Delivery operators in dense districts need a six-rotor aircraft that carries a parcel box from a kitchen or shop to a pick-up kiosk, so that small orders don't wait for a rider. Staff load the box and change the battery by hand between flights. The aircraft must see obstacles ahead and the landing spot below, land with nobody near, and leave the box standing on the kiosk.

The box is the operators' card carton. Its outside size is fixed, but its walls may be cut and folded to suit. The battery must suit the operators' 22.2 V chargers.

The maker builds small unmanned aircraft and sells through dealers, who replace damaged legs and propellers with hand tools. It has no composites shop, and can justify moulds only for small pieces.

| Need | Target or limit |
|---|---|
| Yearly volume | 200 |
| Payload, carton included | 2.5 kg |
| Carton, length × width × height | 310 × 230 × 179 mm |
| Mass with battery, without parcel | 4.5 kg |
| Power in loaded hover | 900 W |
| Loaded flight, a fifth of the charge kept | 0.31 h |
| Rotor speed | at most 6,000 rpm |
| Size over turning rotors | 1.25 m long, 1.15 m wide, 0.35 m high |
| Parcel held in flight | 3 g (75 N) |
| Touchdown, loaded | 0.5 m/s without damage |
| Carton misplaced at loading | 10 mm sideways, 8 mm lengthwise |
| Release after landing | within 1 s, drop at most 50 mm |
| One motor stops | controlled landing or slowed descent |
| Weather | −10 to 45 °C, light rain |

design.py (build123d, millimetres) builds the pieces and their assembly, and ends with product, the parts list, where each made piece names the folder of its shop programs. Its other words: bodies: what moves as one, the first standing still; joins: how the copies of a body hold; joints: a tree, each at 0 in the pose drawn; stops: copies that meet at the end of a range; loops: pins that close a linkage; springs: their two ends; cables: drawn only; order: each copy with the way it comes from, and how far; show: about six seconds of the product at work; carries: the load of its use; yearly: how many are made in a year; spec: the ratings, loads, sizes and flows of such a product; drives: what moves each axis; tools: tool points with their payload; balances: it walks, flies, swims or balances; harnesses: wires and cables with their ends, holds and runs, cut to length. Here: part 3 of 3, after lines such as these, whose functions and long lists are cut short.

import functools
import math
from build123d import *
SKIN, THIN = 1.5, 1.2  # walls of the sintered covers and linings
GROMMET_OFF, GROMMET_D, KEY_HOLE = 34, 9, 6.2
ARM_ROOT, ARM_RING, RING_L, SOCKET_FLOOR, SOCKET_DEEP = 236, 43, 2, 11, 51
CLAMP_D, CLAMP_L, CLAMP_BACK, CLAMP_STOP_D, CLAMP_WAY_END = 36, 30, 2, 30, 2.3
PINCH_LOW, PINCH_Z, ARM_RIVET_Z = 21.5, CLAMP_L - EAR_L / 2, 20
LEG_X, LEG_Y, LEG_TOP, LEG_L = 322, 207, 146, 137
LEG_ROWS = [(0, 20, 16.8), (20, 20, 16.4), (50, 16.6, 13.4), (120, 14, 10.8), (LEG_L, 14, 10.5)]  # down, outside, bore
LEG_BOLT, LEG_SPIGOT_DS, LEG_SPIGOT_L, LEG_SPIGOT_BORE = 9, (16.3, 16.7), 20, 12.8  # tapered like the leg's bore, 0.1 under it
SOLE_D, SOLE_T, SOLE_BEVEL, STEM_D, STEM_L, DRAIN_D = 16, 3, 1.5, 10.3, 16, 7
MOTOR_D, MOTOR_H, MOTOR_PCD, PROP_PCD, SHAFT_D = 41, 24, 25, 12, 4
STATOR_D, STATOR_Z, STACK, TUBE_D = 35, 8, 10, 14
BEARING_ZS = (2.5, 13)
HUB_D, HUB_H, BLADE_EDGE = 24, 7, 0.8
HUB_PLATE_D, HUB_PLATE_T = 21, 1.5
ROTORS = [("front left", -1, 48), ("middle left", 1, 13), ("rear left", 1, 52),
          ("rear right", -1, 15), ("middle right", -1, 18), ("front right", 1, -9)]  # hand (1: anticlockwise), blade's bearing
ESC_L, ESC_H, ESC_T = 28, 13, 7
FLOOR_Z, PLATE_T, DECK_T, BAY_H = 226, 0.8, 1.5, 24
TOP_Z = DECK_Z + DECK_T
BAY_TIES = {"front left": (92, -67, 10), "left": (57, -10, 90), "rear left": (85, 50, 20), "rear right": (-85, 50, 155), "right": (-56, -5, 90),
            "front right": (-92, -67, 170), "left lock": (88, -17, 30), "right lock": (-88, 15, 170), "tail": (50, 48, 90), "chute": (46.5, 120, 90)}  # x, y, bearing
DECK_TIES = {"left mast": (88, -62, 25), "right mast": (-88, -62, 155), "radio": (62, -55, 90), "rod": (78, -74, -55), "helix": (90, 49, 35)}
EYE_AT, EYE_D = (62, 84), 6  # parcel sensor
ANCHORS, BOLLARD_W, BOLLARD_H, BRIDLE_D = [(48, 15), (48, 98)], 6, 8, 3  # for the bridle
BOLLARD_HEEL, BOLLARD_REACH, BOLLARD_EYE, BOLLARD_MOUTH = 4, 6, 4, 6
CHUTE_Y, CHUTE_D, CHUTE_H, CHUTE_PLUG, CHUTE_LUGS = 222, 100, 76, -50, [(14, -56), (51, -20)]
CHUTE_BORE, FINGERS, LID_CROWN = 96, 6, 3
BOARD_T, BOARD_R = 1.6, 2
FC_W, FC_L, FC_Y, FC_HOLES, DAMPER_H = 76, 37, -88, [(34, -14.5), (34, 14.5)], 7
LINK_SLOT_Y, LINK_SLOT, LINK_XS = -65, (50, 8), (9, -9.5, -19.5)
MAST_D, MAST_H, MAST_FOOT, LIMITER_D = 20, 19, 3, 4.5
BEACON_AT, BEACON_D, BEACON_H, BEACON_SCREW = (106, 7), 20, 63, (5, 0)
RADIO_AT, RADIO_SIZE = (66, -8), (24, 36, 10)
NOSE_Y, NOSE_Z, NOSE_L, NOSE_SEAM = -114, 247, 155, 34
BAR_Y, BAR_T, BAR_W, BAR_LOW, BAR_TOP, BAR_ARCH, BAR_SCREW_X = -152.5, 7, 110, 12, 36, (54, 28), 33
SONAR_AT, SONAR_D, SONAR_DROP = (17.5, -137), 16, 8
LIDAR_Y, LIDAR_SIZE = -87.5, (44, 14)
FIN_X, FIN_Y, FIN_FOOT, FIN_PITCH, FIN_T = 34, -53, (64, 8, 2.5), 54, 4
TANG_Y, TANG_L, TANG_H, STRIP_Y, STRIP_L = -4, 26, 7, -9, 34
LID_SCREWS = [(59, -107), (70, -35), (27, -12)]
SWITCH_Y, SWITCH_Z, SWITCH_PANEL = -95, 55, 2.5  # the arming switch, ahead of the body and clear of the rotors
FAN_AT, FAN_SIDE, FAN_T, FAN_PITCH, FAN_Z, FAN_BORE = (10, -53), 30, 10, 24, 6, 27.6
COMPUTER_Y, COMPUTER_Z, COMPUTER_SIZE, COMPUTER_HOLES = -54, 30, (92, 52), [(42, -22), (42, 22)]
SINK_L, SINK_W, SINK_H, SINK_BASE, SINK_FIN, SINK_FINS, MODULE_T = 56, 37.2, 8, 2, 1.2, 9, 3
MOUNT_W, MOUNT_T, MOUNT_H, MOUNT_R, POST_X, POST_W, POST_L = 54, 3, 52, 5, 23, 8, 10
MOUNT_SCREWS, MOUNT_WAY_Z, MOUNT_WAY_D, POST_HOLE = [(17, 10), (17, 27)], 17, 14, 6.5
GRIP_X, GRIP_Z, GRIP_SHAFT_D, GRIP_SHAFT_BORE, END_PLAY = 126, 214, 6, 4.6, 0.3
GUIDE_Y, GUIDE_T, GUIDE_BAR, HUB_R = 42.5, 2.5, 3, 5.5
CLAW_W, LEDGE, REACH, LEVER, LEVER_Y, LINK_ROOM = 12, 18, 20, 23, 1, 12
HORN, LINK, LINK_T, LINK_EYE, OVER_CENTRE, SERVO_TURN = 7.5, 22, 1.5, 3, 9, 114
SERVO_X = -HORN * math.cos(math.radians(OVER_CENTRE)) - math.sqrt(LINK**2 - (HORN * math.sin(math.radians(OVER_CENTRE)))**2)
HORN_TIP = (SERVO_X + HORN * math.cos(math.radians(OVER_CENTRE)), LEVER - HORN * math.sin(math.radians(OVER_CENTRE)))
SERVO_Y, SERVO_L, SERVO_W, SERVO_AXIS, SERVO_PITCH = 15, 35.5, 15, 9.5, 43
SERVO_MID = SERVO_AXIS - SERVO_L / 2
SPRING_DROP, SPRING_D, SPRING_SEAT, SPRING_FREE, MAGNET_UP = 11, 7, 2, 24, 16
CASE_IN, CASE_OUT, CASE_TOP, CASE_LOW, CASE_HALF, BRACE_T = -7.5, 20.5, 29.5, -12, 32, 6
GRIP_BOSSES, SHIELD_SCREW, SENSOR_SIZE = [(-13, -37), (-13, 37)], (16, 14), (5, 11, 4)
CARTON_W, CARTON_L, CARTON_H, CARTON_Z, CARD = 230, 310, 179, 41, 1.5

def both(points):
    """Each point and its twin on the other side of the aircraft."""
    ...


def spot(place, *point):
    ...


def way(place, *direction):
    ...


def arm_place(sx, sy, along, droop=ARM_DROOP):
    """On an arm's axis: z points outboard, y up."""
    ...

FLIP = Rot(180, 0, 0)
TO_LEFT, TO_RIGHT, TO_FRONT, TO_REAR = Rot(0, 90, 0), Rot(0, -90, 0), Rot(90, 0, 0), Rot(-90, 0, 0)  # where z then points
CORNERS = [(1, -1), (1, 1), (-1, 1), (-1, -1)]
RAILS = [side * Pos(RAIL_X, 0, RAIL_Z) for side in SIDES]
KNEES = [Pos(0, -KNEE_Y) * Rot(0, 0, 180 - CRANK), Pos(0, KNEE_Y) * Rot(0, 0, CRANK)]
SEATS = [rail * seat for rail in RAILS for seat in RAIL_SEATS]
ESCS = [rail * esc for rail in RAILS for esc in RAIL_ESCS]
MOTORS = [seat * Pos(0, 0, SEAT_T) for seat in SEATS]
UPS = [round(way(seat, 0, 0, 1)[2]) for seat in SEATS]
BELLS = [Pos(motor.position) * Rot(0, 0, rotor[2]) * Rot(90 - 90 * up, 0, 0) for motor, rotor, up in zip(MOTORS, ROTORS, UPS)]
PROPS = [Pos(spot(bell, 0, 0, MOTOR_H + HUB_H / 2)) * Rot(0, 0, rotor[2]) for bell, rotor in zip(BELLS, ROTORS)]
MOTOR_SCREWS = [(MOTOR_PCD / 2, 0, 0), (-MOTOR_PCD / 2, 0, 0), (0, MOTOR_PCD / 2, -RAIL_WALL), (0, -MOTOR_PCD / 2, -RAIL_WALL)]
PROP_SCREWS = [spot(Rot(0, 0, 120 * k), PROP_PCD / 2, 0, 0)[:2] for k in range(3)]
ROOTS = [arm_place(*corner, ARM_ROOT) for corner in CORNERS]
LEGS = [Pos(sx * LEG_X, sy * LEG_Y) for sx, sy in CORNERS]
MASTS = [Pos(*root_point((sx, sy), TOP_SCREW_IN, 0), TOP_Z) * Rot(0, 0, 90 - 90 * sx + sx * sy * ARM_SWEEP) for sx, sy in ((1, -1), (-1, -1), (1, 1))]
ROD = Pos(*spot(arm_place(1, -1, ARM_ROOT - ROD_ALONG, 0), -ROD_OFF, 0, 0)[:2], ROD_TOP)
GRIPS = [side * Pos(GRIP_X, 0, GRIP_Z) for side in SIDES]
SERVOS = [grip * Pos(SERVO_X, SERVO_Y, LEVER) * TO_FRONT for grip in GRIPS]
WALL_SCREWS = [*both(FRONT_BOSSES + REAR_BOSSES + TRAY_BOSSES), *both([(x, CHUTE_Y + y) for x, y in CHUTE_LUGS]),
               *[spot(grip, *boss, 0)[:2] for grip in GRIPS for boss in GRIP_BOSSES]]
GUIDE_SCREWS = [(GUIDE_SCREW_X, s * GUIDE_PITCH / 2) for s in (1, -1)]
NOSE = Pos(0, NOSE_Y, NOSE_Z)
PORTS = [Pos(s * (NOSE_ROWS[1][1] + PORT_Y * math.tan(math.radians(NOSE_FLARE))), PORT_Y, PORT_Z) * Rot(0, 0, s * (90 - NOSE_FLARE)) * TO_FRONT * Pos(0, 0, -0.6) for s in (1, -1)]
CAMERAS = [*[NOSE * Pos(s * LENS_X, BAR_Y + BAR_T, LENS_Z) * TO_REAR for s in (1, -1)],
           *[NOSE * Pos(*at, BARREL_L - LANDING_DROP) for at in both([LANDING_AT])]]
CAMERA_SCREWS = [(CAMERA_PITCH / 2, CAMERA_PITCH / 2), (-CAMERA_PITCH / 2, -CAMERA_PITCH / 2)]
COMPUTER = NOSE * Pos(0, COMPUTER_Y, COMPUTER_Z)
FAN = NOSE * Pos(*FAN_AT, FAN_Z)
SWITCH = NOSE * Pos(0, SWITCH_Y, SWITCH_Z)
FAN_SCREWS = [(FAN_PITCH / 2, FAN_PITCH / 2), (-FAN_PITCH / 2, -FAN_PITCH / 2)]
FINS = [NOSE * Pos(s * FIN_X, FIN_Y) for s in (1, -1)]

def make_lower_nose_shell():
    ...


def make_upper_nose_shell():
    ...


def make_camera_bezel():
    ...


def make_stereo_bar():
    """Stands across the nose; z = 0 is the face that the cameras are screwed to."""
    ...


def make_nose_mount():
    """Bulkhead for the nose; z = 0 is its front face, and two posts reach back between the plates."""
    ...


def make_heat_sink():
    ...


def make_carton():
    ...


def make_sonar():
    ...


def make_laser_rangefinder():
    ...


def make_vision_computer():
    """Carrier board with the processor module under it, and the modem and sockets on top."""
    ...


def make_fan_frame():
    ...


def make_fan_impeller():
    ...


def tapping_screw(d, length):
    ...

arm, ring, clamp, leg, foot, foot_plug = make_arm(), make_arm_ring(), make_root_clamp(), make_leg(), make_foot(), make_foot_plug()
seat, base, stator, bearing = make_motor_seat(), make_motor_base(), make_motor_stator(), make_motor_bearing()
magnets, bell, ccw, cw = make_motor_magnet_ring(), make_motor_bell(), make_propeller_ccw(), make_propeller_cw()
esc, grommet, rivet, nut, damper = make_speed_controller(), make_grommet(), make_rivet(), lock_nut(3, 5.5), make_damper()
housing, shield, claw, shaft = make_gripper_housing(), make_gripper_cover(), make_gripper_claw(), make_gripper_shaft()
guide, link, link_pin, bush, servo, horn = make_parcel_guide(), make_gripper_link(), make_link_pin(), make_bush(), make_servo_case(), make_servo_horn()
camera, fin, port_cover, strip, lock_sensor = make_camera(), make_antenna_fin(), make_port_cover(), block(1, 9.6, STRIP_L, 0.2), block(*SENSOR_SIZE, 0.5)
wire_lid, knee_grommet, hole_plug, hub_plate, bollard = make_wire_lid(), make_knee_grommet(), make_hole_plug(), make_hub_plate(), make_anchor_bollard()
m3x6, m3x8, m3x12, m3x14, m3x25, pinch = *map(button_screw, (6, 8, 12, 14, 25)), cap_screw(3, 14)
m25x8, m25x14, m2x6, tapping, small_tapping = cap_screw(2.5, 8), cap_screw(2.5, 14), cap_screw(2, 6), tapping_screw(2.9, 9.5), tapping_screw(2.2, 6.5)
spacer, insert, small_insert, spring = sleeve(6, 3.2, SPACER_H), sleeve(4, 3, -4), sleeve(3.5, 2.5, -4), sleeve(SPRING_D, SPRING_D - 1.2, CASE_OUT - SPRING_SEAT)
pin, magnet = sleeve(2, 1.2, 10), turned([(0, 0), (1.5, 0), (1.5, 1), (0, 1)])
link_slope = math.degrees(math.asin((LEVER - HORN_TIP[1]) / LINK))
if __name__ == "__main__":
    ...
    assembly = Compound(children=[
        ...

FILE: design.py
        *[place * Pos(0, 0, ARM_RIVET_Z) * turn * Pos(0, 0, CLAMP_D / 2) * rivet for place in ROOTS for turn in (TO_LEFT, TO_RIGHT)],  # Arm rivet
        *[place * Pos(0, 0, LEG_TOP) * leg for place in LEGS],  # Leg
        *[place * Pos(LEG_ROWS[0][1] / 2, 0, LEG_TOP - LEG_BOLT) * TO_LEFT * m3x25 for place in LEGS],  # Leg bolt
        *[place * Pos(-LEG_ROWS[0][1] / 2, 0, LEG_TOP - LEG_BOLT) * TO_RIGHT * nut for place in LEGS],  # Leg nut
        *[place * Pos(0, 0, SOLE_T) * foot for place in LEGS],  # Foot
        *[place * foot_plug for place in LEGS],  # Foot plug

        *[place * seat for place in SEATS],  # Motor seat
        *[place * base for place in MOTORS],  # Motor base
        *[place * stator for place in MOTORS],  # Motor stator
        *[place * Pos(0, 0, z) * bearing for place in MOTORS for z in BEARING_ZS],  # Motor bearing
        *[place * magnets for place in BELLS],  # Motor magnet ring
        *[place * bell for place in BELLS],  # Motor bell
        *[place * Pos(*at) * FLIP * m3x8 for place in SEATS for at in MOTOR_SCREWS],  # Motor screw
        *[place * ccw for place, rotor in zip(PROPS, ROTORS) if rotor[1] > 0],  # Propeller CCW
        *[place * cw for place, rotor in zip(PROPS, ROTORS) if rotor[1] < 0],  # Propeller CW
        *[place * Pos(0, 0, MOTOR_H + HUB_H) * hub_plate for place in BELLS],  # Hub plate
        *[place * Pos(x, y, MOTOR_H + HUB_H + HUB_PLATE_T) * m3x14 for place in BELLS for x, y in PROP_SCREWS],  # Hub screw
        *[place * esc for place in ESCS],  # Speed controller
        *[place * Pos(0, -GROMMET_OFF) * grommet for place in SEATS],  # Grommet

        Pos(0, NOSE_Y, FLOOR_Z) * TO_FRONT * make_nose_mount(),  # Nose mount-1
        NOSE * make_lower_nose_shell(),  # Lower nose shell-1
        NOSE * make_upper_nose_shell(),  # Upper nose shell-1
        *[NOSE * Pos(x, 0, z) * TO_REAR * insert for x, z in both(MOUNT_SCREWS)],  # Mount insert
        *[NOSE * Pos(x, MOUNT_T, z) * TO_REAR * m3x8 for x, z in both(MOUNT_SCREWS)],  # Mount screw
        *[NOSE * Pos(x, y, NOSE_SEAM) * FLIP * small_insert for x, y in both(LID_SCREWS)],  # Shell insert
        *[NOSE * Pos(x, y, NOSE_SEAM - 4) * FLIP * m25x8 for x, y in both(LID_SCREWS)],  # Shell screw
        NOSE * Pos(0, BAR_Y) * TO_FRONT * make_camera_bezel(),  # Camera bezel-1
        NOSE * Pos(0, BAR_Y + BAR_T) * TO_FRONT * make_stereo_bar(),  # Stereo bar-1
        *[NOSE * Pos(s * BAR_SCREW_X, BAR_Y + BAR_T / 2, BAR_LOW - 3) * FLIP * m25x8 for s in (1, -1)],  # Bar screw
        *[place * camera for place in CAMERAS],  # Camera
        *[place * Pos(x, y, BOARD_T) * m2x6 for place in CAMERAS[:2] for x, y in CAMERA_SCREWS],  # Camera screw
        NOSE * Pos(0, SONAR_AT[1], SKIN) * make_sonar(),  # Sonar-1
        NOSE * Pos(0, LIDAR_Y) * make_laser_rangefinder(),  # Laser rangefinder-1
        COMPUTER * make_vision_computer(),  # Vision computer-1
        COMPUTER * Pos(0, 0, -MODULE_T) * make_heat_sink(),  # Heat sink-1
        *[COMPUTER * Pos(x, y, BOARD_T) * small_tapping for x, y in both(COMPUTER_HOLES)],  # Computer screw
        FAN * make_fan_frame(),  # Fan frame-1
        FAN * make_fan_impeller(),  # Fan impeller-1
        *[FAN * Pos(x, y) * small_insert for x, y in FAN_SCREWS],  # Fan insert
        *[FAN * Pos(x, y, FAN_T) * m25x14 for x, y in FAN_SCREWS],  # Fan screw
        *[place * fin for place in FINS],  # Antenna fin
        *[place * Pos(0, STRIP_Y, TANG_H + 1 - STRIP_L) * strip for place in FINS],  # Antenna strip
        *[place * Pos(0, s * FIN_PITCH / 2, -FIN_FOOT[2]) * FLIP * tapping_screw(2.2, 9.5) for place in FINS for s in (1, -1)],  # Fin screw
        *[NOSE * place * port_cover for place in PORTS],  # Port cover

        *[place * housing for place in GRIPS],  # Gripper housing
        *[place * Pos(CASE_OUT, 0) * shield for place in GRIPS],  # Gripper cover
        *[place * Pos(SHIELD_SCREW[0], 0, SHIELD_SCREW[1]) * turn * Pos(0, 0, CASE_HALF) * small_tapping for place in GRIPS for turn in (TO_FRONT, TO_REAR)],  # Shield screw
        *[place * turn * Pos(0, 0, GUIDE_Y - 1.2) * bush for place in GRIPS for turn in (TO_FRONT, TO_REAR)],  # Bush
        *[place * TO_FRONT * shaft for place in GRIPS],  # Gripper shaft
        *[place * TO_FRONT * claw for place in GRIPS],  # Gripper claw
        *[place * Pos(-5, 0) * TO_LEFT * pin for place in GRIPS],  # Cross pin
        *[place * Pos(0, LEVER_Y, MAGNET_UP) * TO_REAR * magnet for place in GRIPS],  # Lock magnet
        *[place * Pos(0, -SENSOR_SIZE[1] / 2, MAGNET_UP - SENSOR_SIZE[2] / 2) * lock_sensor for place in GRIPS],  # Lock sensor
        *[place * Pos(0, y) * TO_FRONT * guide for place in GRIPS for y in (-GUIDE_Y, GUIDE_Y + GUIDE_T)],  # Parcel guide
        *[place * Pos(x, 0, z) * turn * Pos(0, 0, GUIDE_Y + GUIDE_T) * tapping for place in GRIPS for turn in (TO_FRONT, TO_REAR) for x, z in GUIDE_SCREWS],  # Guide screw
        *[place * Pos(SPRING_SEAT, 0, -SPRING_DROP) * TO_LEFT * spring for place in GRIPS],  # Closing spring
        *[place * servo for place in SERVOS],  # Servo case
        *[place * Rot(0, 0, -OVER_CENTRE) * horn for place in SERVOS],  # Servo horn
        *[place * Pos(SERVO_MID + s * SERVO_PITCH / 2, 0, 2) * small_tapping for place in SERVOS for s in (1, -1)],  # Servo screw
        *[place * Pos(HORN_TIP[0], LEVER_Y - 0.15, HORN_TIP[1]) * TO_FRONT * Rot(0, 0, link_slope) * link for place in GRIPS],  # Gripper link
        *[place * Pos(x, LEVER_Y, z) * TO_FRONT * link_pin for place in GRIPS for x, z in (HORN_TIP, (0, LEVER))],  # Link pin
        Pos(0, 0, CARTON_Z) * make_carton(),  # Carton-1
    ])


# ---------------------------------------------------------------- product

def made(name, material, finish, **more):
    return {name: {"folder": name.lower().replace(" ", "_"), "material": material, "finish": finish, **more}}


def unit(name, sold_as, material, finish, grams, **more):
    return {name: {"bought": sold_as, "material": material, "finish": finish, "grams": grams, **more}}


def standard(size, *names, finish="blackened steel"):
    return {name: {"bought": size, "finish": finish} for name in names}


def thread(d, start, end, male=False):
    return {"male": male, "d": d, "pitch": {2: 0.4, 3: 0.5, 6: 0.75}[d], "from": start, "to": end}


def copies(name, first, last=None):
    return [f"{name}-{k}" for k in range(first, (last or first) + 1)]


def share(name, k, count):
    """The copies that belong to the k-th of several like assemblies."""
    return copies(name, (k - 1) * count + 1, k * count)


ALLOY, CAST, NYLON, FILLED, SHEET = "aluminium 6061-T6", "aluminium A356", "PA12", "PA6-GF30", "aluminium 7075-T6"
BLACK, CHARCOAL, ANODISED, YELLOW = "#17181a plastic", "#222428 paint", "black anodised", "#f7a814 paint"
MOTOR = "brushless outrunner motor 3510, 380 KV, 22.2 V, 450 W peak, shaft 4, sensorless"
SERVO = "sealed mini servo 35.5 x 15, metal gears 250:1, magnetic encoder, 6.5 V, 1.2 N m"
# The plug bears its 90 A without end, twice the hover current
PLUG_NAME = "keyed anti-spark battery plug, 2 poles, 90 A, floating blind-mate, with braided solder tails"
FAN_NAME = "axial fan 30 x 30 x 10, 5 V, 0.7 W"
RIVET_NAME = "blind rivet 2.4 x 6, dome, aluminium, grip 2 to 4"
SIDE_NAMES = {1: "left", 2: "right"}
PROP_COPIES = [f"Propeller {'CCW' if hand > 0 else 'CW'}-{sum(r[1] == hand for r in ROTORS[:k + 1])}" for k, (_, hand, _) in enumerate(ROTORS)]

PIECES = {
    **made("Side rail", ALLOY, CHARCOAL),
    **made("Rail lid", "aluminium 5052-H32", ANODISED),
    **made("Wire lid", "aluminium 5052-H32", ANODISED),
    **made("Rail cap", NYLON, BLACK),
    **made("Knuckle A", CAST, CHARCOAL),
    **made("Knuckle B", CAST, CHARCOAL),
    **made("Arm", ALLOY, ANODISED),
    **made("Arm ring", ALLOY, "aluminium"),
    **made("Root clamp", ALLOY, ANODISED),
    **made("Leg", FILLED, BLACK),
    **made("Foot", "rubber EPDM", "black rubber"),
    **made("Foot plug", ALLOY, "aluminium"),
    **made("Motor seat", ALLOY, ANODISED),
    **made("Propeller CCW", FILLED, BLACK),
    **made("Propeller CW", FILLED, BLACK),
    **made("Hub plate", SHEET, ANODISED),
    **made("Belly plate", SHEET, ANODISED),
    **made("Deck plate", SHEET, ANODISED),
    **made("Front wall", NYLON, BLACK),
    **made("Rear wall", NYLON, BLACK),
    **made("Battery tray", NYLON, BLACK),
    **made("Well collar", NYLON, BLACK),
    **made("Battery clip", NYLON, BLACK),
    **made("Anchor bollard", ALLOY, ANODISED),
    **made("Parachute bay", NYLON, BLACK),
    **made("Parachute lid", NYLON, YELLOW),
    **made("Top cover", NYLON, YELLOW),
    **made("Cover sill", NYLON, BLACK),
    **made("Antenna mast", NYLON, "dark grey plastic"),
    **made("Rod holder", NYLON, BLACK),
    **made("Parcel pad", "foam", "black foam"),
    **made("Power board", "FR4", "green"),
    **made("Flight controller", "FR4", "green"),
    **made("Nose mount", ALLOY, ANODISED),
    **made("Lower nose shell", NYLON, YELLOW),
    **made("Upper nose shell", NYLON, YELLOW),
    **made("Camera bezel", "PC", "black plastic"),
    **made("Stereo bar", ALLOY, ANODISED),
    **made("Heat sink", "aluminium 6063-T6", ANODISED),
    **made("Antenna fin", NYLON, BLACK),
    **made("Port cover", "rubber EPDM", "dark grey rubber"),
    **made("Gripper housing", NYLON, BLACK),
    **made("Gripper cover", NYLON, "#a3a8b6 paint"),
    **made("Gripper claw", ALLOY, ANODISED),
    **made("Gripper shaft", "stainless steel 303", "stainless steel"),
    **made("Gripper link", "phosphor bronze", "bronze"),
    **made("Parcel guide", ALLOY, ANODISED),
    **made("Closing spring", "stainless steel 304", "stainless steel"),

    **unit("Carton", "corrugated carton 310 x 230 x 179 with interlocking base", "card", "#efedf2 paint", 150, prop=True, inside="#3d3226 paint"),
    **unit("Motor base", MOTOR, "aluminium", "aluminium", 13, threads=[thread(3, (x, y, 0), (x, y, 5)) for x, y, _ in MOTOR_SCREWS]),
    **unit("Motor stator", MOTOR, "copper on silicon steel", "copper", 44),
    **unit("Motor bearing", MOTOR, "bearing steel", "steel", 1.7),
    **unit("Motor magnet ring", MOTOR, "steel and neodymium", "black paint", 22),
    **unit("Motor bell", MOTOR, "aluminium and steel", "aluminium", 14, threads=[thread(3, (x, y, MOTOR_H), (x, y, MOTOR_H - 6)) for x, y in PROP_SCREWS]),
    **unit("Speed controller", "brushless speed controller 6S, 35 A, with heat spreader and leads", "FR4 and aluminium", "blue plastic", 8),
    **unit("Grommet", "rubber grommet for a 9 mm hole, bore 7", "rubber EPDM", "black rubber", 0.2),
    **unit("Knee grommet", "rubber grommet for a 16 mm hole, bore 14", "rubber EPDM", "black rubber", 0.25),
    **unit("Hole plug", "rubber blanking plug for a 6.2 mm hole", "rubber EPDM", "black rubber", 0.1),
    **unit("Edge trim", "rubber edge trim for 1.5 mm sheet, 44 long", "rubber EPDM", "black rubber", 0.3),
    **unit("Cover seal", "self-adhesive closed-cell EPDM foam tape 3 x 1.5, 105 long", "foam", "black foam", 0.1),
    **unit("Battery", "lithium battery pack 6S, 22.2 V, 16 Ah, with protection board, fuse, thermistor and power switch", "PC-ABS case", "#f7b52a plastic", 1830),
    **unit("Battery plug", PLUG_NAME, "nylon", "yellow plastic", 4),
    **unit("Battery contact", PLUG_NAME, "brass", "gold", 3.5),
    **unit("Battery braid", PLUG_NAME, "copper", "black rubber", 2.5),
    **unit("Parachute", "packed rescue parachute for 8 kg with 3 mm UHMWPE bridle", "nylon", "orange fabric", 192),
    **unit("Parachute launcher", "cased parachute launcher module with ejector, trigger, own cell and inertial sensor, 5 V", "PC-ABS case", "dark grey plastic", 70),
    **unit("Parcel sensor", "reflective optical presence sensor, 5 V", "PBT", "black plastic", 1.5),
    **unit("Arming switch", "sealed locking toggle switch, changeover, gold contacts, 6 mm bush, 28 V 3 A", "steel and PBT", "steel", 5, threads=[thread(6, (0, 0, -SWITCH_PANEL), (0, 0, 7 - SWITCH_PANEL), True)]),
    **unit("Switch nut", "panel nut M6 x 0.75", "brass", "nickel", 0.4, threads=[thread(6, (0, 0, 0), (0, 0, 2))]),
    **unit("Satellite receiver", "RTK satellite receiver with antenna, 36 mm puck, 5 V", "ASA", "#2b2d33 plastic", 16),
    **unit("Helical antenna", "helical antenna 22 x 44 with coax lead", "ASA", "#3a3f4c plastic", 14),
    **unit("Rod antenna", "dipole rod antenna 106 mm with coax lead", "ASA", "black plastic", 9),
    **unit("Backup radio", "telemetry radio, 5 V 1 W, two SMA sockets", "ABS case", "dark grey plastic", 14),
    **unit("Beacon", "LED strobe beacon 20 x 63, 5 V 1 W", "PC", "white plastic", 11, threads=[thread(3, (x, y, 0), (x, y, 6)) for x, y in both([BEACON_SCREW])]),
    **unit("Camera", "global-shutter USB camera module 18 x 18 with M12 lens, 5 V", "FR4 and glass", "black plastic", 5),
    **unit("Sonar", "ultrasonic rangefinder with two 16 mm transducers, 5 V", "FR4 and aluminium", "black plastic", 8),

    **unit("Laser rangefinder", "laser rangefinder module 44 x 14, 5 V", "PC", "black plastic", 8),
    **unit("Vision computer", "vision computer with carrier and 4G/5G modem, 9 to 28 V, 12 W", "FR4", "green plastic", 62),
    **unit("Antenna strip", "LTE strip antenna 34 x 9.6 with coax lead", "FR4", "green plastic", 0.7),
    **unit("Fan frame", FAN_NAME, "PBT", "black plastic", 5),
    **unit("Fan impeller", FAN_NAME, "PBT", "black plastic", 3),
    **unit("Servo case", SERVO, "PA6, glass-filled", "black plastic", 29),
    **unit("Servo horn", SERVO, "aluminium", "red anodised", 2, threads=[thread(2, (HORN, 0, SERVO_Y - LEVER_Y), (HORN, 0, SERVO_Y - LEVER_Y - 4))]),
    **unit("Lock sensor", "potted Hall switch 5 x 4 x 11, 5 V", "PBT", "black plastic", 0.8),
    **unit("Link pin", "shoulder screw 3 x 1.8, M2, stainless, with thread lock", "stainless steel", "stainless steel", 0.4, threads=[thread(2, (0, 0, 0), (0, 0, -3.5), True)]),
    **unit("Bush", "flanged plain bush 6 x 8 x 6, flange 12, plastic", "PA6", "dark grey plastic", 0.2),
    **unit("Rivet", RIVET_NAME, "aluminium", ANODISED, 0.15, set=True),
    **unit("Arm rivet", RIVET_NAME, "aluminium", ANODISED, 0.15, set=True),
    **unit("Damper", "vibration standoff M3 x 7, stud and tapped hole", "silicone on brass", "blue rubber", 1,
           threads=[thread(3, (0, 0, 0), (0, 0, -4), True), thread(3, (0, 0, DAMPER_H), (0, 0, 2))]),
    **unit("Deck nut", "self-clinching nut M3, hardened, for 1 mm sheet", "stainless steel", "stainless steel", 0.3, threads=[thread(3, (0, 0, 1.5), (0, 0, -0.97))]),
    **unit("Anchor post", "hexagon standoff M3 x 24, 5.5 across flats, tapped at both ends", "aluminium", ANODISED, 1.3,
           threads=[thread(3, (0, 0, 0), (0, 0, 9)), thread(3, (0, 0, BAY_H), (0, 0, BAY_H - 9))]),
    **unit("Mast sleeve", "compression limiter 4.5 x 3.2 x 3", "brass", "brass", 0.2),
    **unit("Cross pin", "slotted spring pin ISO 8752 2 x 10, stainless", "stainless steel", "stainless steel", 0.15),
    **unit("Board spacer", "spacer 6 x 3.2 x 4", "PA6", "white plastic", 0.1),
    **standard("ISO7380 M3x6 with nylon locking patch", "Beacon screw"),
    **standard("ISO7380 M3x6 with thread lock", "Controller screw", "Cover screw", "Lower frame screw", "Upper frame screw"),
    **standard("ISO7380 M3x8 with thread lock", "Motor screw", "Mount screw"),
    **standard("ISO7380 M3x10 with thread lock", "Mast screw"),
    **standard("ISO7380 M3x12", "Board screw", finish="stainless steel"),
    **standard("ISO7380 M3x14 with thread lock", "Hub screw", finish="stainless steel"),
    **standard("ISO7380 M3x25", "Leg bolt", finish="stainless steel"),
    **standard("ISO4762 M3x14 with thread lock", "Pinch screw", "Anchor screw"),
    **standard("ISO4762 M2.5x8 with nylon locking patch", "Shell screw", "Bar screw"),
    **standard("ISO4762 M2.5x14 with nylon locking patch", "Fan screw"),
    **standard("ISO4762 M2x6 with nylon locking patch", "Camera screw"),
    **standard("TAPPING 2.9x9.5", "Belly screw", "Deck screw", "Collar screw", "Guide screw"),
    **standard("TAPPING 2.2x6.5", "Computer screw", "Shield screw", "Servo screw"),
    **standard("TAPPING 2.2x9.5", "Fin screw"),
    **standard("ISO7089 M3", "Mast washer"),
    **standard("ISO10511 M3", "Board nut", "Leg nut"),
    **standard("INSERT M3x4", "Mount insert", finish="brass"),
    **standard("INSERT M2.5x4", "Shell insert", "Fan insert", finish="brass"),
    **standard("MAGNET 3x1", "Lock magnet", finish="nickel"),
}

BODIES = {"airframe": [], "parcel": ["Carton-1"], "fan": ["Fan impeller-1"]}
JOINTS = [{"name": "fan", "type": "hinge", "on": "airframe", "moves": "fan", "at": spot(FAN, 0, 0, 0), "axis": [0, 0, 1]}]
DRIVES, LOOPS, SPRINGS, STOPS = [], [], [], []
for k, (name, hand, _) in enumerate(ROTORS, 1):
    BODIES[f"{name} rotor"] = [f"Motor bell-{k}", f"Motor magnet ring-{k}", PROP_COPIES[k - 1], f"Hub plate-{k}", *share("Hub screw", k, 3)]
    JOINTS.append({"name": f"{name} rotor", "type": "hinge", "on": "airframe", "moves": f"{name} rotor", "at": spot(MOTORS[k - 1], 0, 0, STATOR_Z), "axis": [0, 0, hand]})
    DRIVES.append({"joint": f"{name} rotor", "by": [f"Motor stator-{k}", f"Motor magnet ring-{k}"], "rated": 0.35, "peak": 0.55, "speed": 6000 * 6})
for k, side in SIDE_NAMES.items():
    grip = GRIPS[k - 1]
    hinge = {"type": "hinge", "axis": way(grip, 0, -1, 0)}
    BODIES[f"{side} horn"] = [f"Servo horn-{k}", f"Link pin-{2 * k - 1}"]
    BODIES[f"{side} link"] = [f"Gripper link-{k}"]
    BODIES[f"{side} claw"] = [f"Gripper claw-{k}", f"Gripper shaft-{k}", f"Cross pin-{k}", f"Lock magnet-{k}", f"Link pin-{2 * k}"]
    JOINTS += [{"name": f"{side} gripper", **hinge, "on": "airframe", "moves": f"{side} horn", "at": spot(grip, SERVO_X, SERVO_Y - 4, LEVER), "range": [0, SERVO_TURN]},
               {"name": f"{side} link", **hinge, "on": f"{side} horn", "moves": f"{side} link", "at": spot(grip, HORN_TIP[0], 0, HORN_TIP[1])},
               {"name": f"{side} claw", **hinge, "on": "airframe", "moves": f"{side} claw", "at": spot(grip, 0, 0, 0)}]
    LOOPS.append({"between": [f"{side} link", f"{side} claw"], "at": spot(grip, 0, 0, LEVER), "axis": hinge["axis"]})
    STOPS.append({"joint": f"{side} gripper", "at": 0, "between": [f"Servo horn-{k}", f"Gripper housing-{k}"]})
    SPRINGS.append({"copy": f"Closing spring-{k}", "from": [f"{side} claw", spot(grip, SPRING_SEAT, 0, -SPRING_DROP)], "to": ["airframe", spot(grip, CASE_OUT, 0, -SPRING_DROP)]})
    DRIVES.append({"joint": f"{side} gripper", "by": [f"Servo case-{k}", f"Servo horn-{k}"], "rated": 0.4, "peak": 1.2, "speed": 400})
OPEN, SHUT = ({f"{side} gripper": turn for side in SIDE_NAMES.values()} for turn in (SERVO_TURN, 0))
# The carton has no track: it hangs on the claws, and drops between the guides when they open
JOINTS.append({"name": "parcel", "type": "slide", "on": "airframe", "moves": "parcel", "at": [0, 0, CARTON_Z + CARTON_H], "axis": [0, 0, -1],
               "range": [0, CARTON_Z - 0.5], "after": OPEN, "loose": True})

KNUCKLES = ["Knuckle B-1", "Knuckle A-1", "Knuckle B-2", "Knuckle A-2"]
ESC_CARRIERS = ["Rail cap-1", "Rail lid-1", "Rail cap-2", "Rail cap-3", "Rail lid-3", "Rail cap-4"]
JOINS = [
    *[join for k, knuckle in enumerate(KNUCKLES, 1) for join in (
        [knuckle, f"Side rail-{(k + 1) // 2}", "glue"], [f"Rail lid-{k}", f"Side rail-{(k + 1) // 2}", "glue"], [f"Rail cap-{k}", f"Side rail-{(k + 1) // 2}", "glue"],
        [f"Arm-{k}", knuckle, "glue"], [f"Arm ring-{k}", f"Arm-{k}", "glue"], [f"Root clamp-{k}", f"Arm-{k}", "clamp"],
        [f"Foot plug-{k}", f"Leg-{k}", "glue"], [f"Parcel pad-{k}", "Belly plate-1", "glue"], [f"Bush-{k}", f"Gripper housing-{(k + 1) // 2}", "glue"])],
    *[[f"Speed controller-{k}", on, "glue"] for k, on in enumerate(ESC_CARRIERS, 1)],
    *[[f"Motor seat-{k}", f"Side rail-{(k + 2) // 3}", "glue"] for k in range(1, 7)],
    *[join for k in SIDE_NAMES for join in (
        [f"Cross pin-{k}", f"Gripper claw-{k}", "press"], [f"Lock magnet-{k}", f"Gripper claw-{k}", "glue"], [f"Lock sensor-{k}", f"Gripper housing-{k}", "glue"],
        [f"Satellite receiver-{k}", f"Antenna mast-{k}", "glue"], [f"Camera-{k + 2}", "Lower nose shell-1", "glue"],
        [f"Antenna strip-{k}", f"Antenna fin-{k}", "glue"], [f"Port cover-{k}", "Lower nose shell-1", "glue"], [f"Wire lid-{k}", f"Side rail-{k}", "glue"])],
    *[[copy, "Deck plate-1", "press"] for copy in copies("Deck nut", 1, 6)],
    *[[copy, "Lower nose shell-1", "press"] for copy in copies("Mount insert", 1, 4) + copies("Fan insert", 1, 2)],
    *[[copy, "Upper nose shell-1", "press"] for copy in copies("Shell insert", 1, 6)],
    *[[copy, "Power board-1", "solder"] for copy in copies("Battery braid", 1, 2)],
    ["Well collar-1", "Deck plate-1", "glue"], ["Cover sill-1", "Deck plate-1", "glue"], ["Cover seal-1", "Nose mount-1", "glue"],
    ["Battery clip-1", "Battery-1", "glue"], ["Battery clip-1", "Deck plate-1", "snap"], ["Parachute lid-1", "Parachute bay-1", "snap"],
    ["Parachute launcher-1", "Parachute bay-1", "glue"], ["Parcel sensor-1", "Belly plate-1", "glue"], ["Backup radio-1", "Deck plate-1", "glue"],
    ["Helical antenna-1", "Antenna mast-3", "glue"], ["Rod holder-1", "Arm-1", "glue"], ["Rod antenna-1", "Rod holder-1", "glue"],
    *[["Camera bezel-1", copy, "glue"] for copy in ("Stereo bar-1", "Lower nose shell-1", "Upper nose shell-1")],
    ["Sonar-1", "Lower nose shell-1", "glue"], ["Laser rangefinder-1", "Lower nose shell-1", "glue"],
    ["Heat sink-1", "Vision computer-1", "glue"], ["Edge trim-1", "Deck plate-1", "glue"],
]

UP, DOWN, AHEAD, ASTERN = (0, 0, 1), (0, 0, -1), (0, -1, 0), (0, 1, 0)


def put(what, source=UP, travel=40):
    return {"put": [what] if isinstance(what, str) else what, "from": source, "travel": travel}


def group(name, first, *steps):
    return {"group": name, "steps": [{"put": [first]}, *steps]}


def motor_steps(k):
    out, back = way(SEATS[k - 1], *UP), way(SEATS[k - 1], *DOWN)
    motor = [f"Motor base-{k}", f"Motor stator-{k}", *share("Motor bearing", k, 2), f"Motor magnet ring-{k}", f"Motor bell-{k}"]
    screws = share("Motor screw", k, 4)
    return [put(f"Grommet-{k}", out, 10), put(f"Motor seat-{k}", out), put(motor, out), put(screws[2:], back),
            *[{"put": [screw], "path": [way(SEATS[k - 1], 0, 0, -10), way(SEATS[k - 1], 20 * s, 0, 0)]} for screw, s in zip(screws, (1, -1))]]


def corner_steps(k):
    root, inboard = ROOTS[k - 1], way(ROOTS[k - 1], *DOWN)
    return [*[put(copy, (-CORNERS[k - 1][0], 0, 0)) for copy in (f"Knee grommet-{k}", KNUCKLES[k - 1])], put(share("Rivet", k, 2), DOWN),
            group(f"arm {k}", f"Arm-{k}", put(f"Arm ring-{k}", way(root, *UP)), put(f"Root clamp-{k}", inboard), put(f"Pinch screw-{k}", way(root, 1, 0, 0)),
                  *[put(copy, way(root, s, 0, 0), 8) for copy, s in zip(share("Arm rivet", k, 2), (1, -1))], *[put("Rod holder-1", way(root, *UP), 200)] * (k == 1)),
            put(f"@arm {k}", inboard), put(f"Leg-{k}", DOWN), put(f"Leg bolt-{k}", (1, 0, 0)), put(f"Leg nut-{k}", (-1, 0, 0), 15),
            put(f"Foot-{k}", DOWN), put(f"Foot plug-{k}", DOWN)]


def controller_steps(k, source):
    """A speed controller is stuck to its cap or lid on the bench, and goes in with it."""
    return [group(f"controller {k}", ESC_CARRIERS[k - 1], put(f"Speed controller-{k}", way(ESCS[k - 1], -UPS[k - 1], 0, 0))), put(f"@controller {k}", source, 130)]


def side_steps(k):
    inboard = way(RAILS[k - 1], -1, 0, 0)
    ends = [way(RAILS[k - 1] * knee, *ASTERN) for knee in KNEES]
    return group(f"{SIDE_NAMES[k]} side", f"Side rail-{k}", *corner_steps(2 * k - 1), *corner_steps(2 * k),
                 *controller_steps(3 * k - 2, ends[0]), *controller_steps(3 * k, ends[1]), *controller_steps(3 * k - 1, inboard),
                 *motor_steps(3 * k - 2), *motor_steps(3 * k - 1), *motor_steps(3 * k),
                 put([f"Rail lid-{2 * k}", f"Wire lid-{k}"], inboard), put(share("Hole plug", k, 2)))


def gripper_steps(k):
    out, near, far = (way(GRIPS[k - 1], *d) for d in ((1, 0, 0), AHEAD, ASTERN))
    ends = lambda name: [put(f"{name}-{2 * k - 1}", near, 20), put(f"{name}-{2 * k}", far, 20)]
    return group(f"{SIDE_NAMES[k]} gripper", f"Gripper housing-{k}", *ends("Bush"), put(f"Lock sensor-{k}", out),
                 put([f"Servo case-{k}", f"Servo horn-{k}"]), put(share("Servo screw", k, 2), near, 15),
                 group(f"claw {k}", f"Gripper claw-{k}", put(f"Lock magnet-{k}", near), put(f"Gripper link-{k}", near), put(f"Link pin-{2 * k}", near)),
                 put(f"@claw {k}", out, 60), put(f"Gripper shaft-{k}", near, 115), put(f"Cross pin-{k}", out), put(f"Link pin-{2 * k - 1}", near, 15),
                 *ends("Parcel guide"), put(share("Guide screw", 2 * k - 1, 2), near), put(share("Guide screw", 2 * k, 2), far),
                 put(f"Closing spring-{k}", out), put(f"Gripper cover-{k}", out), *ends("Shield screw"))


ORDER = [
    {"put": ["Belly plate-1"]},
    put(copies("Board screw", 1, 4), DOWN), put(copies("Board spacer", 1, 4)),
    group("power board", "Power board-1", put(["Battery plug-1", *copies("Battery contact", 1, 2), *copies("Battery braid", 1, 2)])),
    put("@power board"), put(copies("Board nut", 1, 4)),
    {"put": ["Battery tray-1"], "path": [(0, 15, 0), (0, 0, 70)]}, put(copies("Anchor post", 1, 4)),
    put("Nose mount-1"), put(copies("Front wall", 1, 2)), put(copies("Rear wall", 1, 2)), put("Parachute bay-1"), put("Parachute launcher-1", UP, 70),
    side_steps(1), put("@left side", UP, 60), side_steps(2), put("@right side", UP, 60), put(copies("Lower frame screw", 1, 14), DOWN),
    put("Parcel sensor-1"), gripper_steps(1), put("@left gripper", (1, 0, 0), 80), gripper_steps(2), put("@right gripper", (-1, 0, 0), 80),
    put(copies("Belly screw", 1, len(WALL_SCREWS)), DOWN),
    group("deck", "Deck plate-1", {"put": ["Edge trim-1"], "path": [(0, 4, 0), (0, 0, 20)]},
          put(copies("Deck nut", 1, 6), DOWN), put("Beacon-1"), put(copies("Beacon screw", 1, 2), DOWN)),
    put("@deck", UP, 60), put(copies("Deck screw", 1, len(WALL_SCREWS))), put(copies("Upper frame screw", 1, 4)),
    put("Well collar-1"), put(copies("Collar screw", 1, 2)), put("Cover sill-1"), put(copies("Anchor bollard", 1, 4)), put(copies("Anchor screw", 1, 4)),
    put(copies("Antenna mast", 1, 3)), put(copies("Mast sleeve", 1, 6)), put(copies("Mast washer", 1, 6)),
    put(copies("Mast screw", 1, 6)), put(copies("Satellite receiver", 1, 2)), put("Helical antenna-1"),
    put("Rod antenna-1", UP, 120), put("Backup radio-1"),
    group("nose", "Lower nose shell-1", put(copies("Mount insert", 1, 4), ASTERN), put(copies("Fan insert", 1, 2)),
          put("Port cover-1", way(PORTS[0], *UP)), put("Port cover-2", way(PORTS[1], *UP)),
          put(copies("Antenna fin", 1, 2), DOWN), put(copies("Fin screw", 1, 4), DOWN, 60), put(copies("Antenna strip", 1, 2), UP, 70),
          put("Sonar-1", UP, 50), put("Laser rangefinder-1"), put(copies("Camera", 3, 4)),
          group("stereo pair", "Stereo bar-1", put(copies("Camera", 1, 2), ASTERN), put(copies("Camera screw", 1, 4), ASTERN)),
          put("@stereo pair"), put(copies("Bar screw", 1, 2), DOWN),
          put(["Fan frame-1", "Fan impeller-1"]), put(copies("Fan screw", 1, 2)),
          group("computer", "Vision computer-1", put("Heat sink-1", DOWN)), put("@computer"), put(copies("Computer screw", 1, 4))),
    put("@nose", AHEAD), put(copies("Mount screw", 1, 4), ASTERN),
    put(copies("Damper", 1, 4)), put("Flight controller-1"), put(copies("Controller screw", 1, 4)),
    group("nose lid", "Upper nose shell-1", put(copies("Shell insert", 1, 6), DOWN), put("Arming switch-1", DOWN), put("Switch nut-1")),
    put("@nose lid"), put(copies("Shell screw", 1, 6), DOWN, 50),
    put("Camera bezel-1", AHEAD), put("Cover seal-1"), put("Top cover-1"), put(copies("Cover screw", 1, 2)), put("Parachute-1", UP, 50), put("Parachute lid-1"), put(copies("Parcel pad", 1, 4), DOWN),
    *[step for k, up in enumerate(UPS, 1) for step in (put(PROP_COPIES[k - 1], (0, 0, up)), put(f"Hub plate-{k}", (0, 0, up)), put(share("Hub screw", k, 3), (0, 0, up)))],
    group("pack", "Battery-1", put("Battery clip-1", UP, 60)), put("@pack", UP, 80),
    put("Carton-1", DOWN, 100),  # the claws are drawn shut, but stand open while the carton is loaded
]

# ---------------------------------------------------------------- wiring

PACK_VOLTS, HOVER_AMPS = 22.2, 7.3
ARM_MOTORS = [(1, 2), (3,), (4, 5), (6,)]
SIGNAL_LINK = ["LOCK2", "SERVO2", "M5", "M4", "M6", "GND", "M2", "M1", "M3", "SERVO1", "LOCK1", "FIRED", "STOWED_N", "FIRE", "PARCEL"]
SUPPLY_LINK = ["+5V_A", "+5V_B", "I_BAT", "V_BAT", "GND", "GND"]
POWER_PINS = {**{f"J{8 + n}": [net for k in motors for net in (f"M{k}", "GND")] for n, motors in enumerate(ARM_MOTORS)},
              **{f"J{11 + k}": ["+6V5", "GND", f"SERVO{k}", "+5V_B", "GND", f"LOCK{k}"] for k in SIDE_NAMES},
              "J14": ["+5V_B", "PARCEL", "GND", "+5V_A", "FIRE", "STOWED_N", "GND", "FIRED"],
              "J15": SIGNAL_LINK, "J16": SUPPLY_LINK, "J17": ["AUX", "GND"]}
FC_PINS = {"J1": SIGNAL_LINK, "J2": SUPPLY_LINK, **{f"J{2 + k}": [f"+5V_GNSS{k}", f"GNSS{k}_TX", f"GNSS{k}_RX", "GND"] for k in SIDE_NAMES},
           "J5": ["+5V_RADIO", "RADIO_TX", "RADIO_RX", "GND", "+5V_RADIO", "BEACON"], "J6": ["HOST_TX", "HOST_RX", "GND"], "J7": ["ARM_N", "GND", "SAFE_N"]}
POWER, CONTROLLER, HOST = "Power board-1", "Flight controller-1", "Vision computer-1"
ACROSS, INWARD = (1, 0, 0), (-1, 0, 0)


def socket(card, ref, **more):
    return {"board": card, "ref": ref, **more}


def end(copy, by, place, at, out, row=ACROSS, **more):
    return {"on": copy, "by": by, "at": spot(place, *at), "out": way(place, *out), "row": way(place, *row), **more}


def tie(name, bundle):
    plate, z, (x, y, bearing) = ("Belly plate-1", FLOOR_Z, BAY_TIES[name]) if name in BAY_TIES else ("Deck plate-1", TOP_Z, DECK_TIES[name])
    return {"tie": plate, "at": (x, y, z + bundle / 2 + 0.3), "along": way(Rot(0, 0, bearing), *ACROSS)}


def thin_wires(nets, start, first, to, amps, size="AWG28 PTFE"):
    """One wire a net, from the pins of one end that begin at first to the pins of another."""
    colour = lambda net: "black" if net in ("GND", "BEACON") else "red" if net[0] == "+" or net == "AUX" else "white"
    return [[net, f"{start}.{first + n}", f"{to}.{n + 1}", f"{size} {colour(net)}", 0.01 if colour(net) == "white" else amps] for n, net in enumerate(nets)]


def harness(name, after, ends, runs, holds=None, **conductors):
    return {"name": name, "after": after, "ends": ends, "holds": holds or {}, "runs": runs, **conductors}


def arm_harness(n, name, feeds, signal, trunk, tails, aft=None):
    """Supply and signal of the speed controllers that one arm feeds; the numbers are free lengths."""
    (sx, sy), motors, side = CORNERS[n], ARM_MOTORS[n], SIDE_NAMES[n // 2 + 1]
    fitted, axis = {"after": f"@{side} side"}, lambda along: spot(arm_place(sx, sy, along), 0, 0, 0)
    bundle = 7.4 if len(motors) > 1 else 5.2
    ends, holds = {"signal": socket(POWER, f"J{8 + n}", **fitted)}, {"root": {**tie(name, bundle), **fitted}}
    if sy > 0:
        holds["bay"] = {**tie(side, bundle), **fitted}
        runs = [["signal", signal, (sx * 40, -79, 244), (sx * 58, -55, 242), (sx * 57, -30, 233), "bay"], ["bay", aft, (sx * 56, 25, 231), (sx * 64, 41, 231), "root"]]
    else:
        runs = [["signal", signal, (sx * 40, -94, 244), (sx * 70, -76, 238), "root"]]
    start, down_arm, wires = "root", [axis(ARM_ROOT + 10), axis(ARM_ROOT - 40), axis(ARM_RING + 40)], []
    if trunk:
        holds["knee"] = {"at": axis(ARM_RING), "along": way(ROOTS[n], *UP)}
        runs.append({"via": ["root", trunk, *down_arm, "knee"], "cover": "braid"})
        start, down_arm = "knee", []
    for j, k in enumerate(motors):
        ends[f"feed{k}"] = socket(POWER, f"J{k + 1}", **fitted)
        ends[f"esc{k}"] = end(f"Speed controller-{k}", "lead", ESCS[k - 1], (4, -ESC_L / 2, 0), AHEAD, UP, pitch=3)
        runs.append([f"feed{k}", feeds[j], *([(sx * (68 + 3 * j), -50, 234), (sx * 59, -30, 232), "bay"] if sy > 0 else ["root"])])
        runs.append({"via": [start, tails[j], *down_arm, axis(12), axis(-5), spot(ESCS[k - 1], 8, -80, 0), spot(ESCS[k - 1], 8, -50, 0), f"esc{k}"], "cover": "braid"})
        wires += [["VBAT", f"feed{k}.2", f"esc{k}.2", "AWG16 silicone red", 10], ["GND", f"feed{k}.1", f"esc{k}.3", "AWG16 silicone black", 10],
                  [f"M{k}", f"signal.{2 * j + 1}", f"esc{k}.1", "AWG28 PTFE white", 0.01], ["GND", f"signal.{2 * j + 2}", f"esc{k}.4", "AWG28 PTFE black", 0.01]]
    # The sleeved leads follow a draw cord through grommet and arm as each speed controller goes in, and get their plugs after
    return harness(f"Arm, {name}", f"@controller {3 * (n // 2) + 2}", ends, runs, holds, wires=wires)


def phase_harness(k, length):
    ends = {"esc": end(f"Speed controller-{k}", "lead", ESCS[k - 1], (4, ESC_L / 2, 0), ASTERN, UP, pitch=3),
            "motor": end(f"Motor base-{k}", "solder", MOTORS[k - 1], (0, -MOTOR_D / 2, 3), AHEAD, pitch=2.6)}
    run = ["esc", length, spot(SEATS[k - 1], 0, -GROMMET_OFF - 4, -9), spot(SEATS[k - 1], 0, -GROMMET_OFF, 0), "motor"]
    return harness(f"Phases, {ROTORS[k - 1][0]}", f"Motor screw-{4 * k - 2}", ends, [run],
                   wires=[[f"{phase}{k}", f"esc.{n}", f"motor.{n}", "AWG18 silicone black", 14] for n, phase in enumerate("UVW", 1)])


def gripper_harness(k, trunk, to_servo, to_tie, to_lock):
    side, grip, nets, sx = SIDE_NAMES[k], GRIPS[k - 1], POWER_PINS[f"J{11 + k}"], 3 - 2 * k
    ends = {"hub": socket(POWER, f"J{11 + k}"), "servo": end(f"Servo case-{k}", "lead", SERVOS[k - 1], (SERVO_MID - SERVO_L / 2, 4, -16), INWARD, ASTERN, pitch=1.4),
            "lock": end(f"Lock sensor-{k}", "lead", grip, (-SENSOR_SIZE[0] / 2, 2.5 - SENSOR_SIZE[1], MAGNET_UP), INWARD, ASTERN, pitch=1)}
    holds = {"fork": {"at": (sx * 56, -54, 245), "along": (sx * 0.5, 0.87, 0)}, "tie": tie(f"{side} lock", 1.7)}
    runs = [["hub", trunk, (sx * 40, -67, 246), "fork"], ["fork", *to_servo, "servo"], ["fork", *to_tie, "tie"], ["tie", to_lock, "lock"]]
    return harness(f"Gripper, {side}", "Belly screw-1", ends, runs, holds,
                   wires=thin_wires(nets[:3], "hub", 1, "servo", 1, "AWG26 silicone") + thin_wires(nets[3:], "hub", 4, "lock", 0.01))


def nose_harness(name, far, x, y, run, nets, amps):
    ends = {"host": end(HOST, f"JST GH {len(nets)}", COMPUTER, (x, y * COMPUTER_SIZE[1] / 2, 3.8), (0, y, 0), keyed="by the lead's length"), "unit": far}
    return harness(name, "Computer screw-1", ends, [{"via": ["host", run[0], *[spot(NOSE, *p) for p in run[1:]], "unit"], "cover": "twisted"}],
                   wires=thin_wires(nets, "host", 1, "unit", amps))


def coax(name, after, d, radio, antenna, run, holds=None):
    return harness(name, after, {"radio": radio, "antenna": antenna}, [["radio", *run, "antenna"]], holds, cables=[{"kind": "coax", "d": d, "from": "radio", "to": "antenna", "amps": 0.1}])


# Rails: VBAT, 22.2 V from the pack, 45 A at hover and 120 A for seconds, through the shunt to six XT30 outlets.
#   AUX, VBAT behind a 2 A fuse: the computer and all that it feeds (18 W, 1 A from a spent pack). Each of the three converters has a fuse of its own.
#   +5V_A and +5V_B, 2 A each: parachute and sensors; joined by diodes as +5V for the flight controller (0.8 A with its outlets).
#   +5V_GNSS1, +5V_GNSS2 and +5V_RADIO (radio and beacon), 0.5 A each from +5V, through switches that hold a short to 1 A.
#   +6V5, 2 A: both servos. +3V3, 0.6 A from +5V: the flight controller's chips. +5V_NOSE, 2 A from the computer: cameras, rangefinders and fan.
# Each rotor motor: its 35 A speed controller in the rail, by a phase harness; supply and signal M1 to M6 by the arm's harness. No brake or encoder.
# Servos (own driver and encoder) and lock sensors: J12 and J13, by the gripper harnesses. Parcel sensor and parachute: J14, by the tail harness.
# Stop: the arming switch (J7) and the parachute each cut all six motor signals at the flight controller's buffer, and each needs two lines to agree:
#   ARM_N open and SAFE_N closed, or STOWED_N open and FIRED high. One broken wire or a lost plug stops no rotor; the processor sees it and lands.
#   The switch only permits: the ground station starts and stops the rotors, over either radio link.
RADIO, USB = Pos(*RADIO_AT, TOP_Z + RADIO_SIZE[2] / 2), ["+5V_NOSE", "D-", "D+", "GND"]
HARNESSES = [
    arm_harness(0, "front left", (43, 37), 85, 240, (155, 160)),
    arm_harness(1, "rear left", (59,), 100, None, (398,), aft=80),
    arm_harness(2, "rear right", (65, 85), 105, 246, (155, 158), aft=75),
    arm_harness(3, "front right", (43,), 85, None, (388,)),
    *[phase_harness(k, 60 if up > 0 else 47) for k, up in enumerate(UPS, 1)],
    gripper_harness(1, 38, [100, (58, -10, 243), (58, 22, 242)], [60, (72, -30, 236)], 39),
    gripper_harness(2, 38, [32, (-60, -38, 243)], [95, (-57, -20, 244), (-64, 4, 240)], 39),
    harness("Tail", "Belly screw-1",
            {"hub": socket(POWER, "J14"), "eye": end("Parcel sensor-1", "lead", Pos(*EYE_AT, FLOOR_Z), (0, -6, 3.5), AHEAD, pitch=1),
             "chute": end("Parachute launcher-1", "JST GH 5", Pos(0, CHUTE_Y, FLOOR_Z + BAY_H / 2) * Rot(0, 0, CHUTE_PLUG), (CHUTE_BORE / 2 - 0.3, 0, 0), ACROSS, UP)},
            [["hub", 125, (40, -48, 245), (51, -30, 240), (54, 15, 238), "fork", 78, (54, 96, 229), "aft", 72, (51, 134, 230), (47, 150, 232), (42, 168, 236), "chute"], ["fork", 34, "eye"]],
            {"fork": tie("tail", 2.9), "aft": tie("chute", 2.1)},
            wires=[wire for to, first, last, amps in (("eye", 1, 3, 0.02), ("chute", 4, 8, 0.1))
                   for wire in thin_wires(POWER_PINS["J14"][first - 1:last], "hub", first, to, amps)]),
    *[harness(name, "Controller screw-1", {"hub": socket(POWER, low, after="Belly screw-1"), "top": socket(CONTROLLER, high)},
              [["hub", 55, (x, LINK_SLOT_Y + 1, 262), (x, LINK_SLOT_Y - 4, 274), "top"]], wires=thin_wires(POWER_PINS[low], "hub", 1, "top", amps))
      for name, low, high, x, amps in (("Signal link", "J15", "J1", LINK_XS[0], 0.05), ("Supply link", "J16", "J2", LINK_XS[1], 0.8))],
    harness("Nose feed", "Controller screw-1",
            {"hub": socket(POWER, "J17", after="Belly screw-1"), "top": socket(CONTROLLER, "J6"), "host": end(HOST, "JST PH 5", COMPUTER, (0, COMPUTER_SIZE[1] / 2, 3.8), ASTERN)},
            [["hub", 70, (LINK_XS[2], LINK_SLOT_Y, 260), (-18, -76, 270), "fork"], ["top", 30, (-14, -92, 274), "fork"], ["fork", 45, spot(NOSE, 0, 0, MOUNT_WAY_Z), "host"]],
            {"fork": {"at": (-4, -103, 267), "along": (0.4, -0.9, -0.2)}},
            wires=thin_wires(POWER_PINS["J17"], "host", 1, "hub", 1, "AWG26 PTFE") + thin_wires(FC_PINS["J6"], "host", 3, "top", 0.01)),
    harness("Arming", "Controller screw-1", {"top": socket(CONTROLLER, "J7"), "switch": end("Arming switch-1", "solder", SWITCH, (0, 0.4, -SWITCH_PANEL - 12), ASTERN, pitch=4.7)},
            [{"via": ["top", 90, (14, -100, 277), spot(NOSE, 3, 0, MOUNT_WAY_Z + 2), spot(NOSE, 8, -14, 32), spot(NOSE, 8, -28, 41), "tape", 70, spot(NOSE, 22, -68, 42), "switch"], "cover": "twisted"}],
            {"tape": {"by": "tape", "on": HOST, "at": spot(COMPUTER, 8, 6, 5.5), "along": AHEAD}},
            wires=thin_wires(FC_PINS["J7"], "top", 1, "switch", 0.01)),
    *[harness(f"Receiver, {side}", "Controller screw-1",
              {"top": socket(CONTROLLER, f"J{2 + k}"), "puck": end(f"Satellite receiver-{k}", "lead", MASTS[k - 1], (0, 0, MAST_H - 2), DOWN, ASTERN, pitch=1)},
              [{"via": ["top", 65, ((3 - 2 * k) * 60, -89, TOP_Z + 2.8), "tie", 41, spot(MASTS[k - 1], -MAST_D / 2, 0, 5), "puck"], "cover": "braid"}], {"tie": tie(f"{side} mast", 2.7)},
              wires=thin_wires(FC_PINS[f"J{2 + k}"], "top", 1, "puck", 0.11)) for k, side in SIDE_NAMES.items()],
    harness("Radio and beacon", "Controller screw-1",
            {"top": socket(CONTROLLER, "J5"), "radio": end("Backup radio-1", "JST GH 4", RADIO, (-6, -RADIO_SIZE[1] / 2, 0), AHEAD),
             "beacon": end("Beacon-1", "lead", Pos(*BEACON_AT, TOP_Z), (0, -BEACON_D / 2, 3), AHEAD, pitch=1)},
            [{"via": ["top", 50, (60, -81, TOP_Z + 2.8), "tie", 27, "radio"], "cover": "braid"}, ["tie", 82, (68, -43, 263), (85, -30, 262), (104, -14, 255), "beacon"]], {"tie": tie("radio", 3.1)},
            wires=thin_wires(FC_PINS["J5"][:4], "top", 1, "radio", 0.2) + thin_wires(FC_PINS["J5"][4:], "top", 5, "beacon", 0.2)),
    coax("Rod antenna lead", "Backup radio-1", 1.8, end("Backup radio-1", "SMA", RADIO, (6, -RADIO_SIZE[1] / 2, 0), AHEAD), end("Rod antenna-1", "lead", ROD, (0, 0, 0), UP),
         [37, "tie", 85, (100, -96, 255), (128, -106, 249)], {"tie": tie("rod", 1.8)}),
    coax("Helical antenna lead", "Backup radio-1", 1.8, end("Backup radio-1", "SMA", RADIO, (6, RADIO_SIZE[1] / 2, 0), ASTERN),
         end("Helical antenna-1", "lead", MASTS[2], (0, 0, MAST_H - 2), DOWN), [34, "tie", 43, spot(MASTS[2], -MAST_D / 2, 0, 4)], {"tie": tie("helix", 1.8)}),
    *[lead for (k, side), s in zip(SIDE_NAMES.items(), (1, -1)) for lead in (
        nose_harness(f"Stereo camera, {side}", end(f"Camera-{k}", "JST GH 4", CAMERAS[k - 1], (0, 0, 5), UP), 18 * s, -1, [65, (30 * s, -112, 32)], USB, 0.2),
        nose_harness(f"Landing camera, {side}", end(f"Camera-{k + 2}", "JST GH 4", CAMERAS[k + 1], (0, 0, 5), UP), 30 * s, -1, [50, (40 * s, -107, 28)], USB, 0.2),
        coax(f"Fin lead, {side}", "Computer screw-1", 1.13, end(HOST, "U.FL", COMPUTER, (17 * s, 0, 4.5), UP, ASTERN, exit=(s, 0, 0)),
             end(f"Antenna strip-{k}", "lead", FINS[k - 1], (0, STRIP_Y, TANG_H + 1), UP), [72, spot(NOSE, 44 * s, -55, 37), spot(NOSE, 52 * s, -58, 27), spot(NOSE, 41 * s, -61, 18)]))],
    nose_harness("Sonar", end("Sonar-1", "JST GH 4", NOSE, (0, SONAR_AT[1], SKIN + 6), UP), 6, -1, [70, (3, -120, 28)], ["+5V_NOSE", "PING", "ECHO", "GND"], 0.03),
    nose_harness("Rangefinder", end("Laser rangefinder-1", "JST GH 4", NOSE, (-6, LIDAR_Y - LIDAR_SIZE[1] / 2, 9), AHEAD), -6, -1, [50, (-6, -107, 22)],
                 ["+5V_NOSE", "RANGE_TX", "RANGE_RX", "GND"], 0.14),
    nose_harness("Fan", end("Fan frame-1", "lead", FAN, (6, FAN_SIDE / 2, FAN_T - 2), ASTERN, pitch=1), 16, 1, [45, (16, -16, 24)], ["+5V_NOSE", "GND"], 0.14),
]


def bridle_cord(n, x, y):
    """From the bay's notch round the battery and through a bollard's eye; the splice is left out"""
    s, eye = math.copysign(1, x), TOP_Z + BOLLARD_H / 2
    return {"d": BRIDLE_D, "finish": "yellow cord", "through": [["airframe", (s * (5.5 - 3.5 * n), CHUTE_Y - CHUTE_BORE / 2, FLOOR_Z + CHUTE_H - 8), AHEAD],
                                                                ["airframe", (s * 30, 162, TOP_Z + 30 - 4 * n), (0.8 * s, -0.1, -0.6)],
                                                                ["airframe", (x + s * (12 - 4 * n), 128, TOP_Z + 6), AHEAD],
                                                                ["airframe", (x + s * (12 - 4 * n), y + 18, eye), AHEAD],
                                                                ["airframe", (x + s * BOLLARD_W / 2, y + BOLLARD_REACH, eye), (-s, 0, 0)],
                                                                ["airframe", (x - s * BOLLARD_W / 2, y + BOLLARD_REACH, eye), (-s, 0, 0)]]}


BRIDLE = [bridle_cord(n, x, y) for n, anchor in enumerate(ANCHORS) for x, y in both([anchor])]


def flying(turns, seconds, **more):
    return {"move": {**{f"{name} rotor": 360 * turns for name, _, _ in ROTORS}, "fan": 360 * turns, **more}, "seconds": seconds, "steady": True}


product = {
    "name": "Delivery hexacopter with parcel box",
    "yearly": 200,
    "pieces": PIECES,
    "bodies": BODIES,
    "joins": JOINS,
    "joints": JOINTS,
    "loops": LOOPS,
    "stops": STOPS,
    "springs": SPRINGS,
    "drives": DRIVES,
    "tools": [{"on": f"Gripper claw-{k}", "at": spot(GRIPS[k - 1], CARTON_W / 2 - GRIP_X - CARD, 0, -LEDGE), "payload_kg": 2.5 / 2} for k in SIDE_NAMES],
    "carries": [{"on": copies("Gripper claw", 1, 2), "newtons": 75}],  # the 2.5 kg parcel at 3 g
    "balances": True,
    "harnesses": HARNESSES,
    "cables": BRIDLE,
    "order": ORDER,
    "show": [flying(3, 1.5), flying(5, 1, **OPEN), flying(7, 1, parcel=CARTON_Z - 0.5), flying(9, 1, **SHUT), flying(12, 1.5)],
    "spec": {"grams": 4500, "volts": 22.2, "watts": 900, "run_hours": 0.31, "use": "aircraft, outdoor", "celsius": [-10, 45], "rpm": 6000},
}
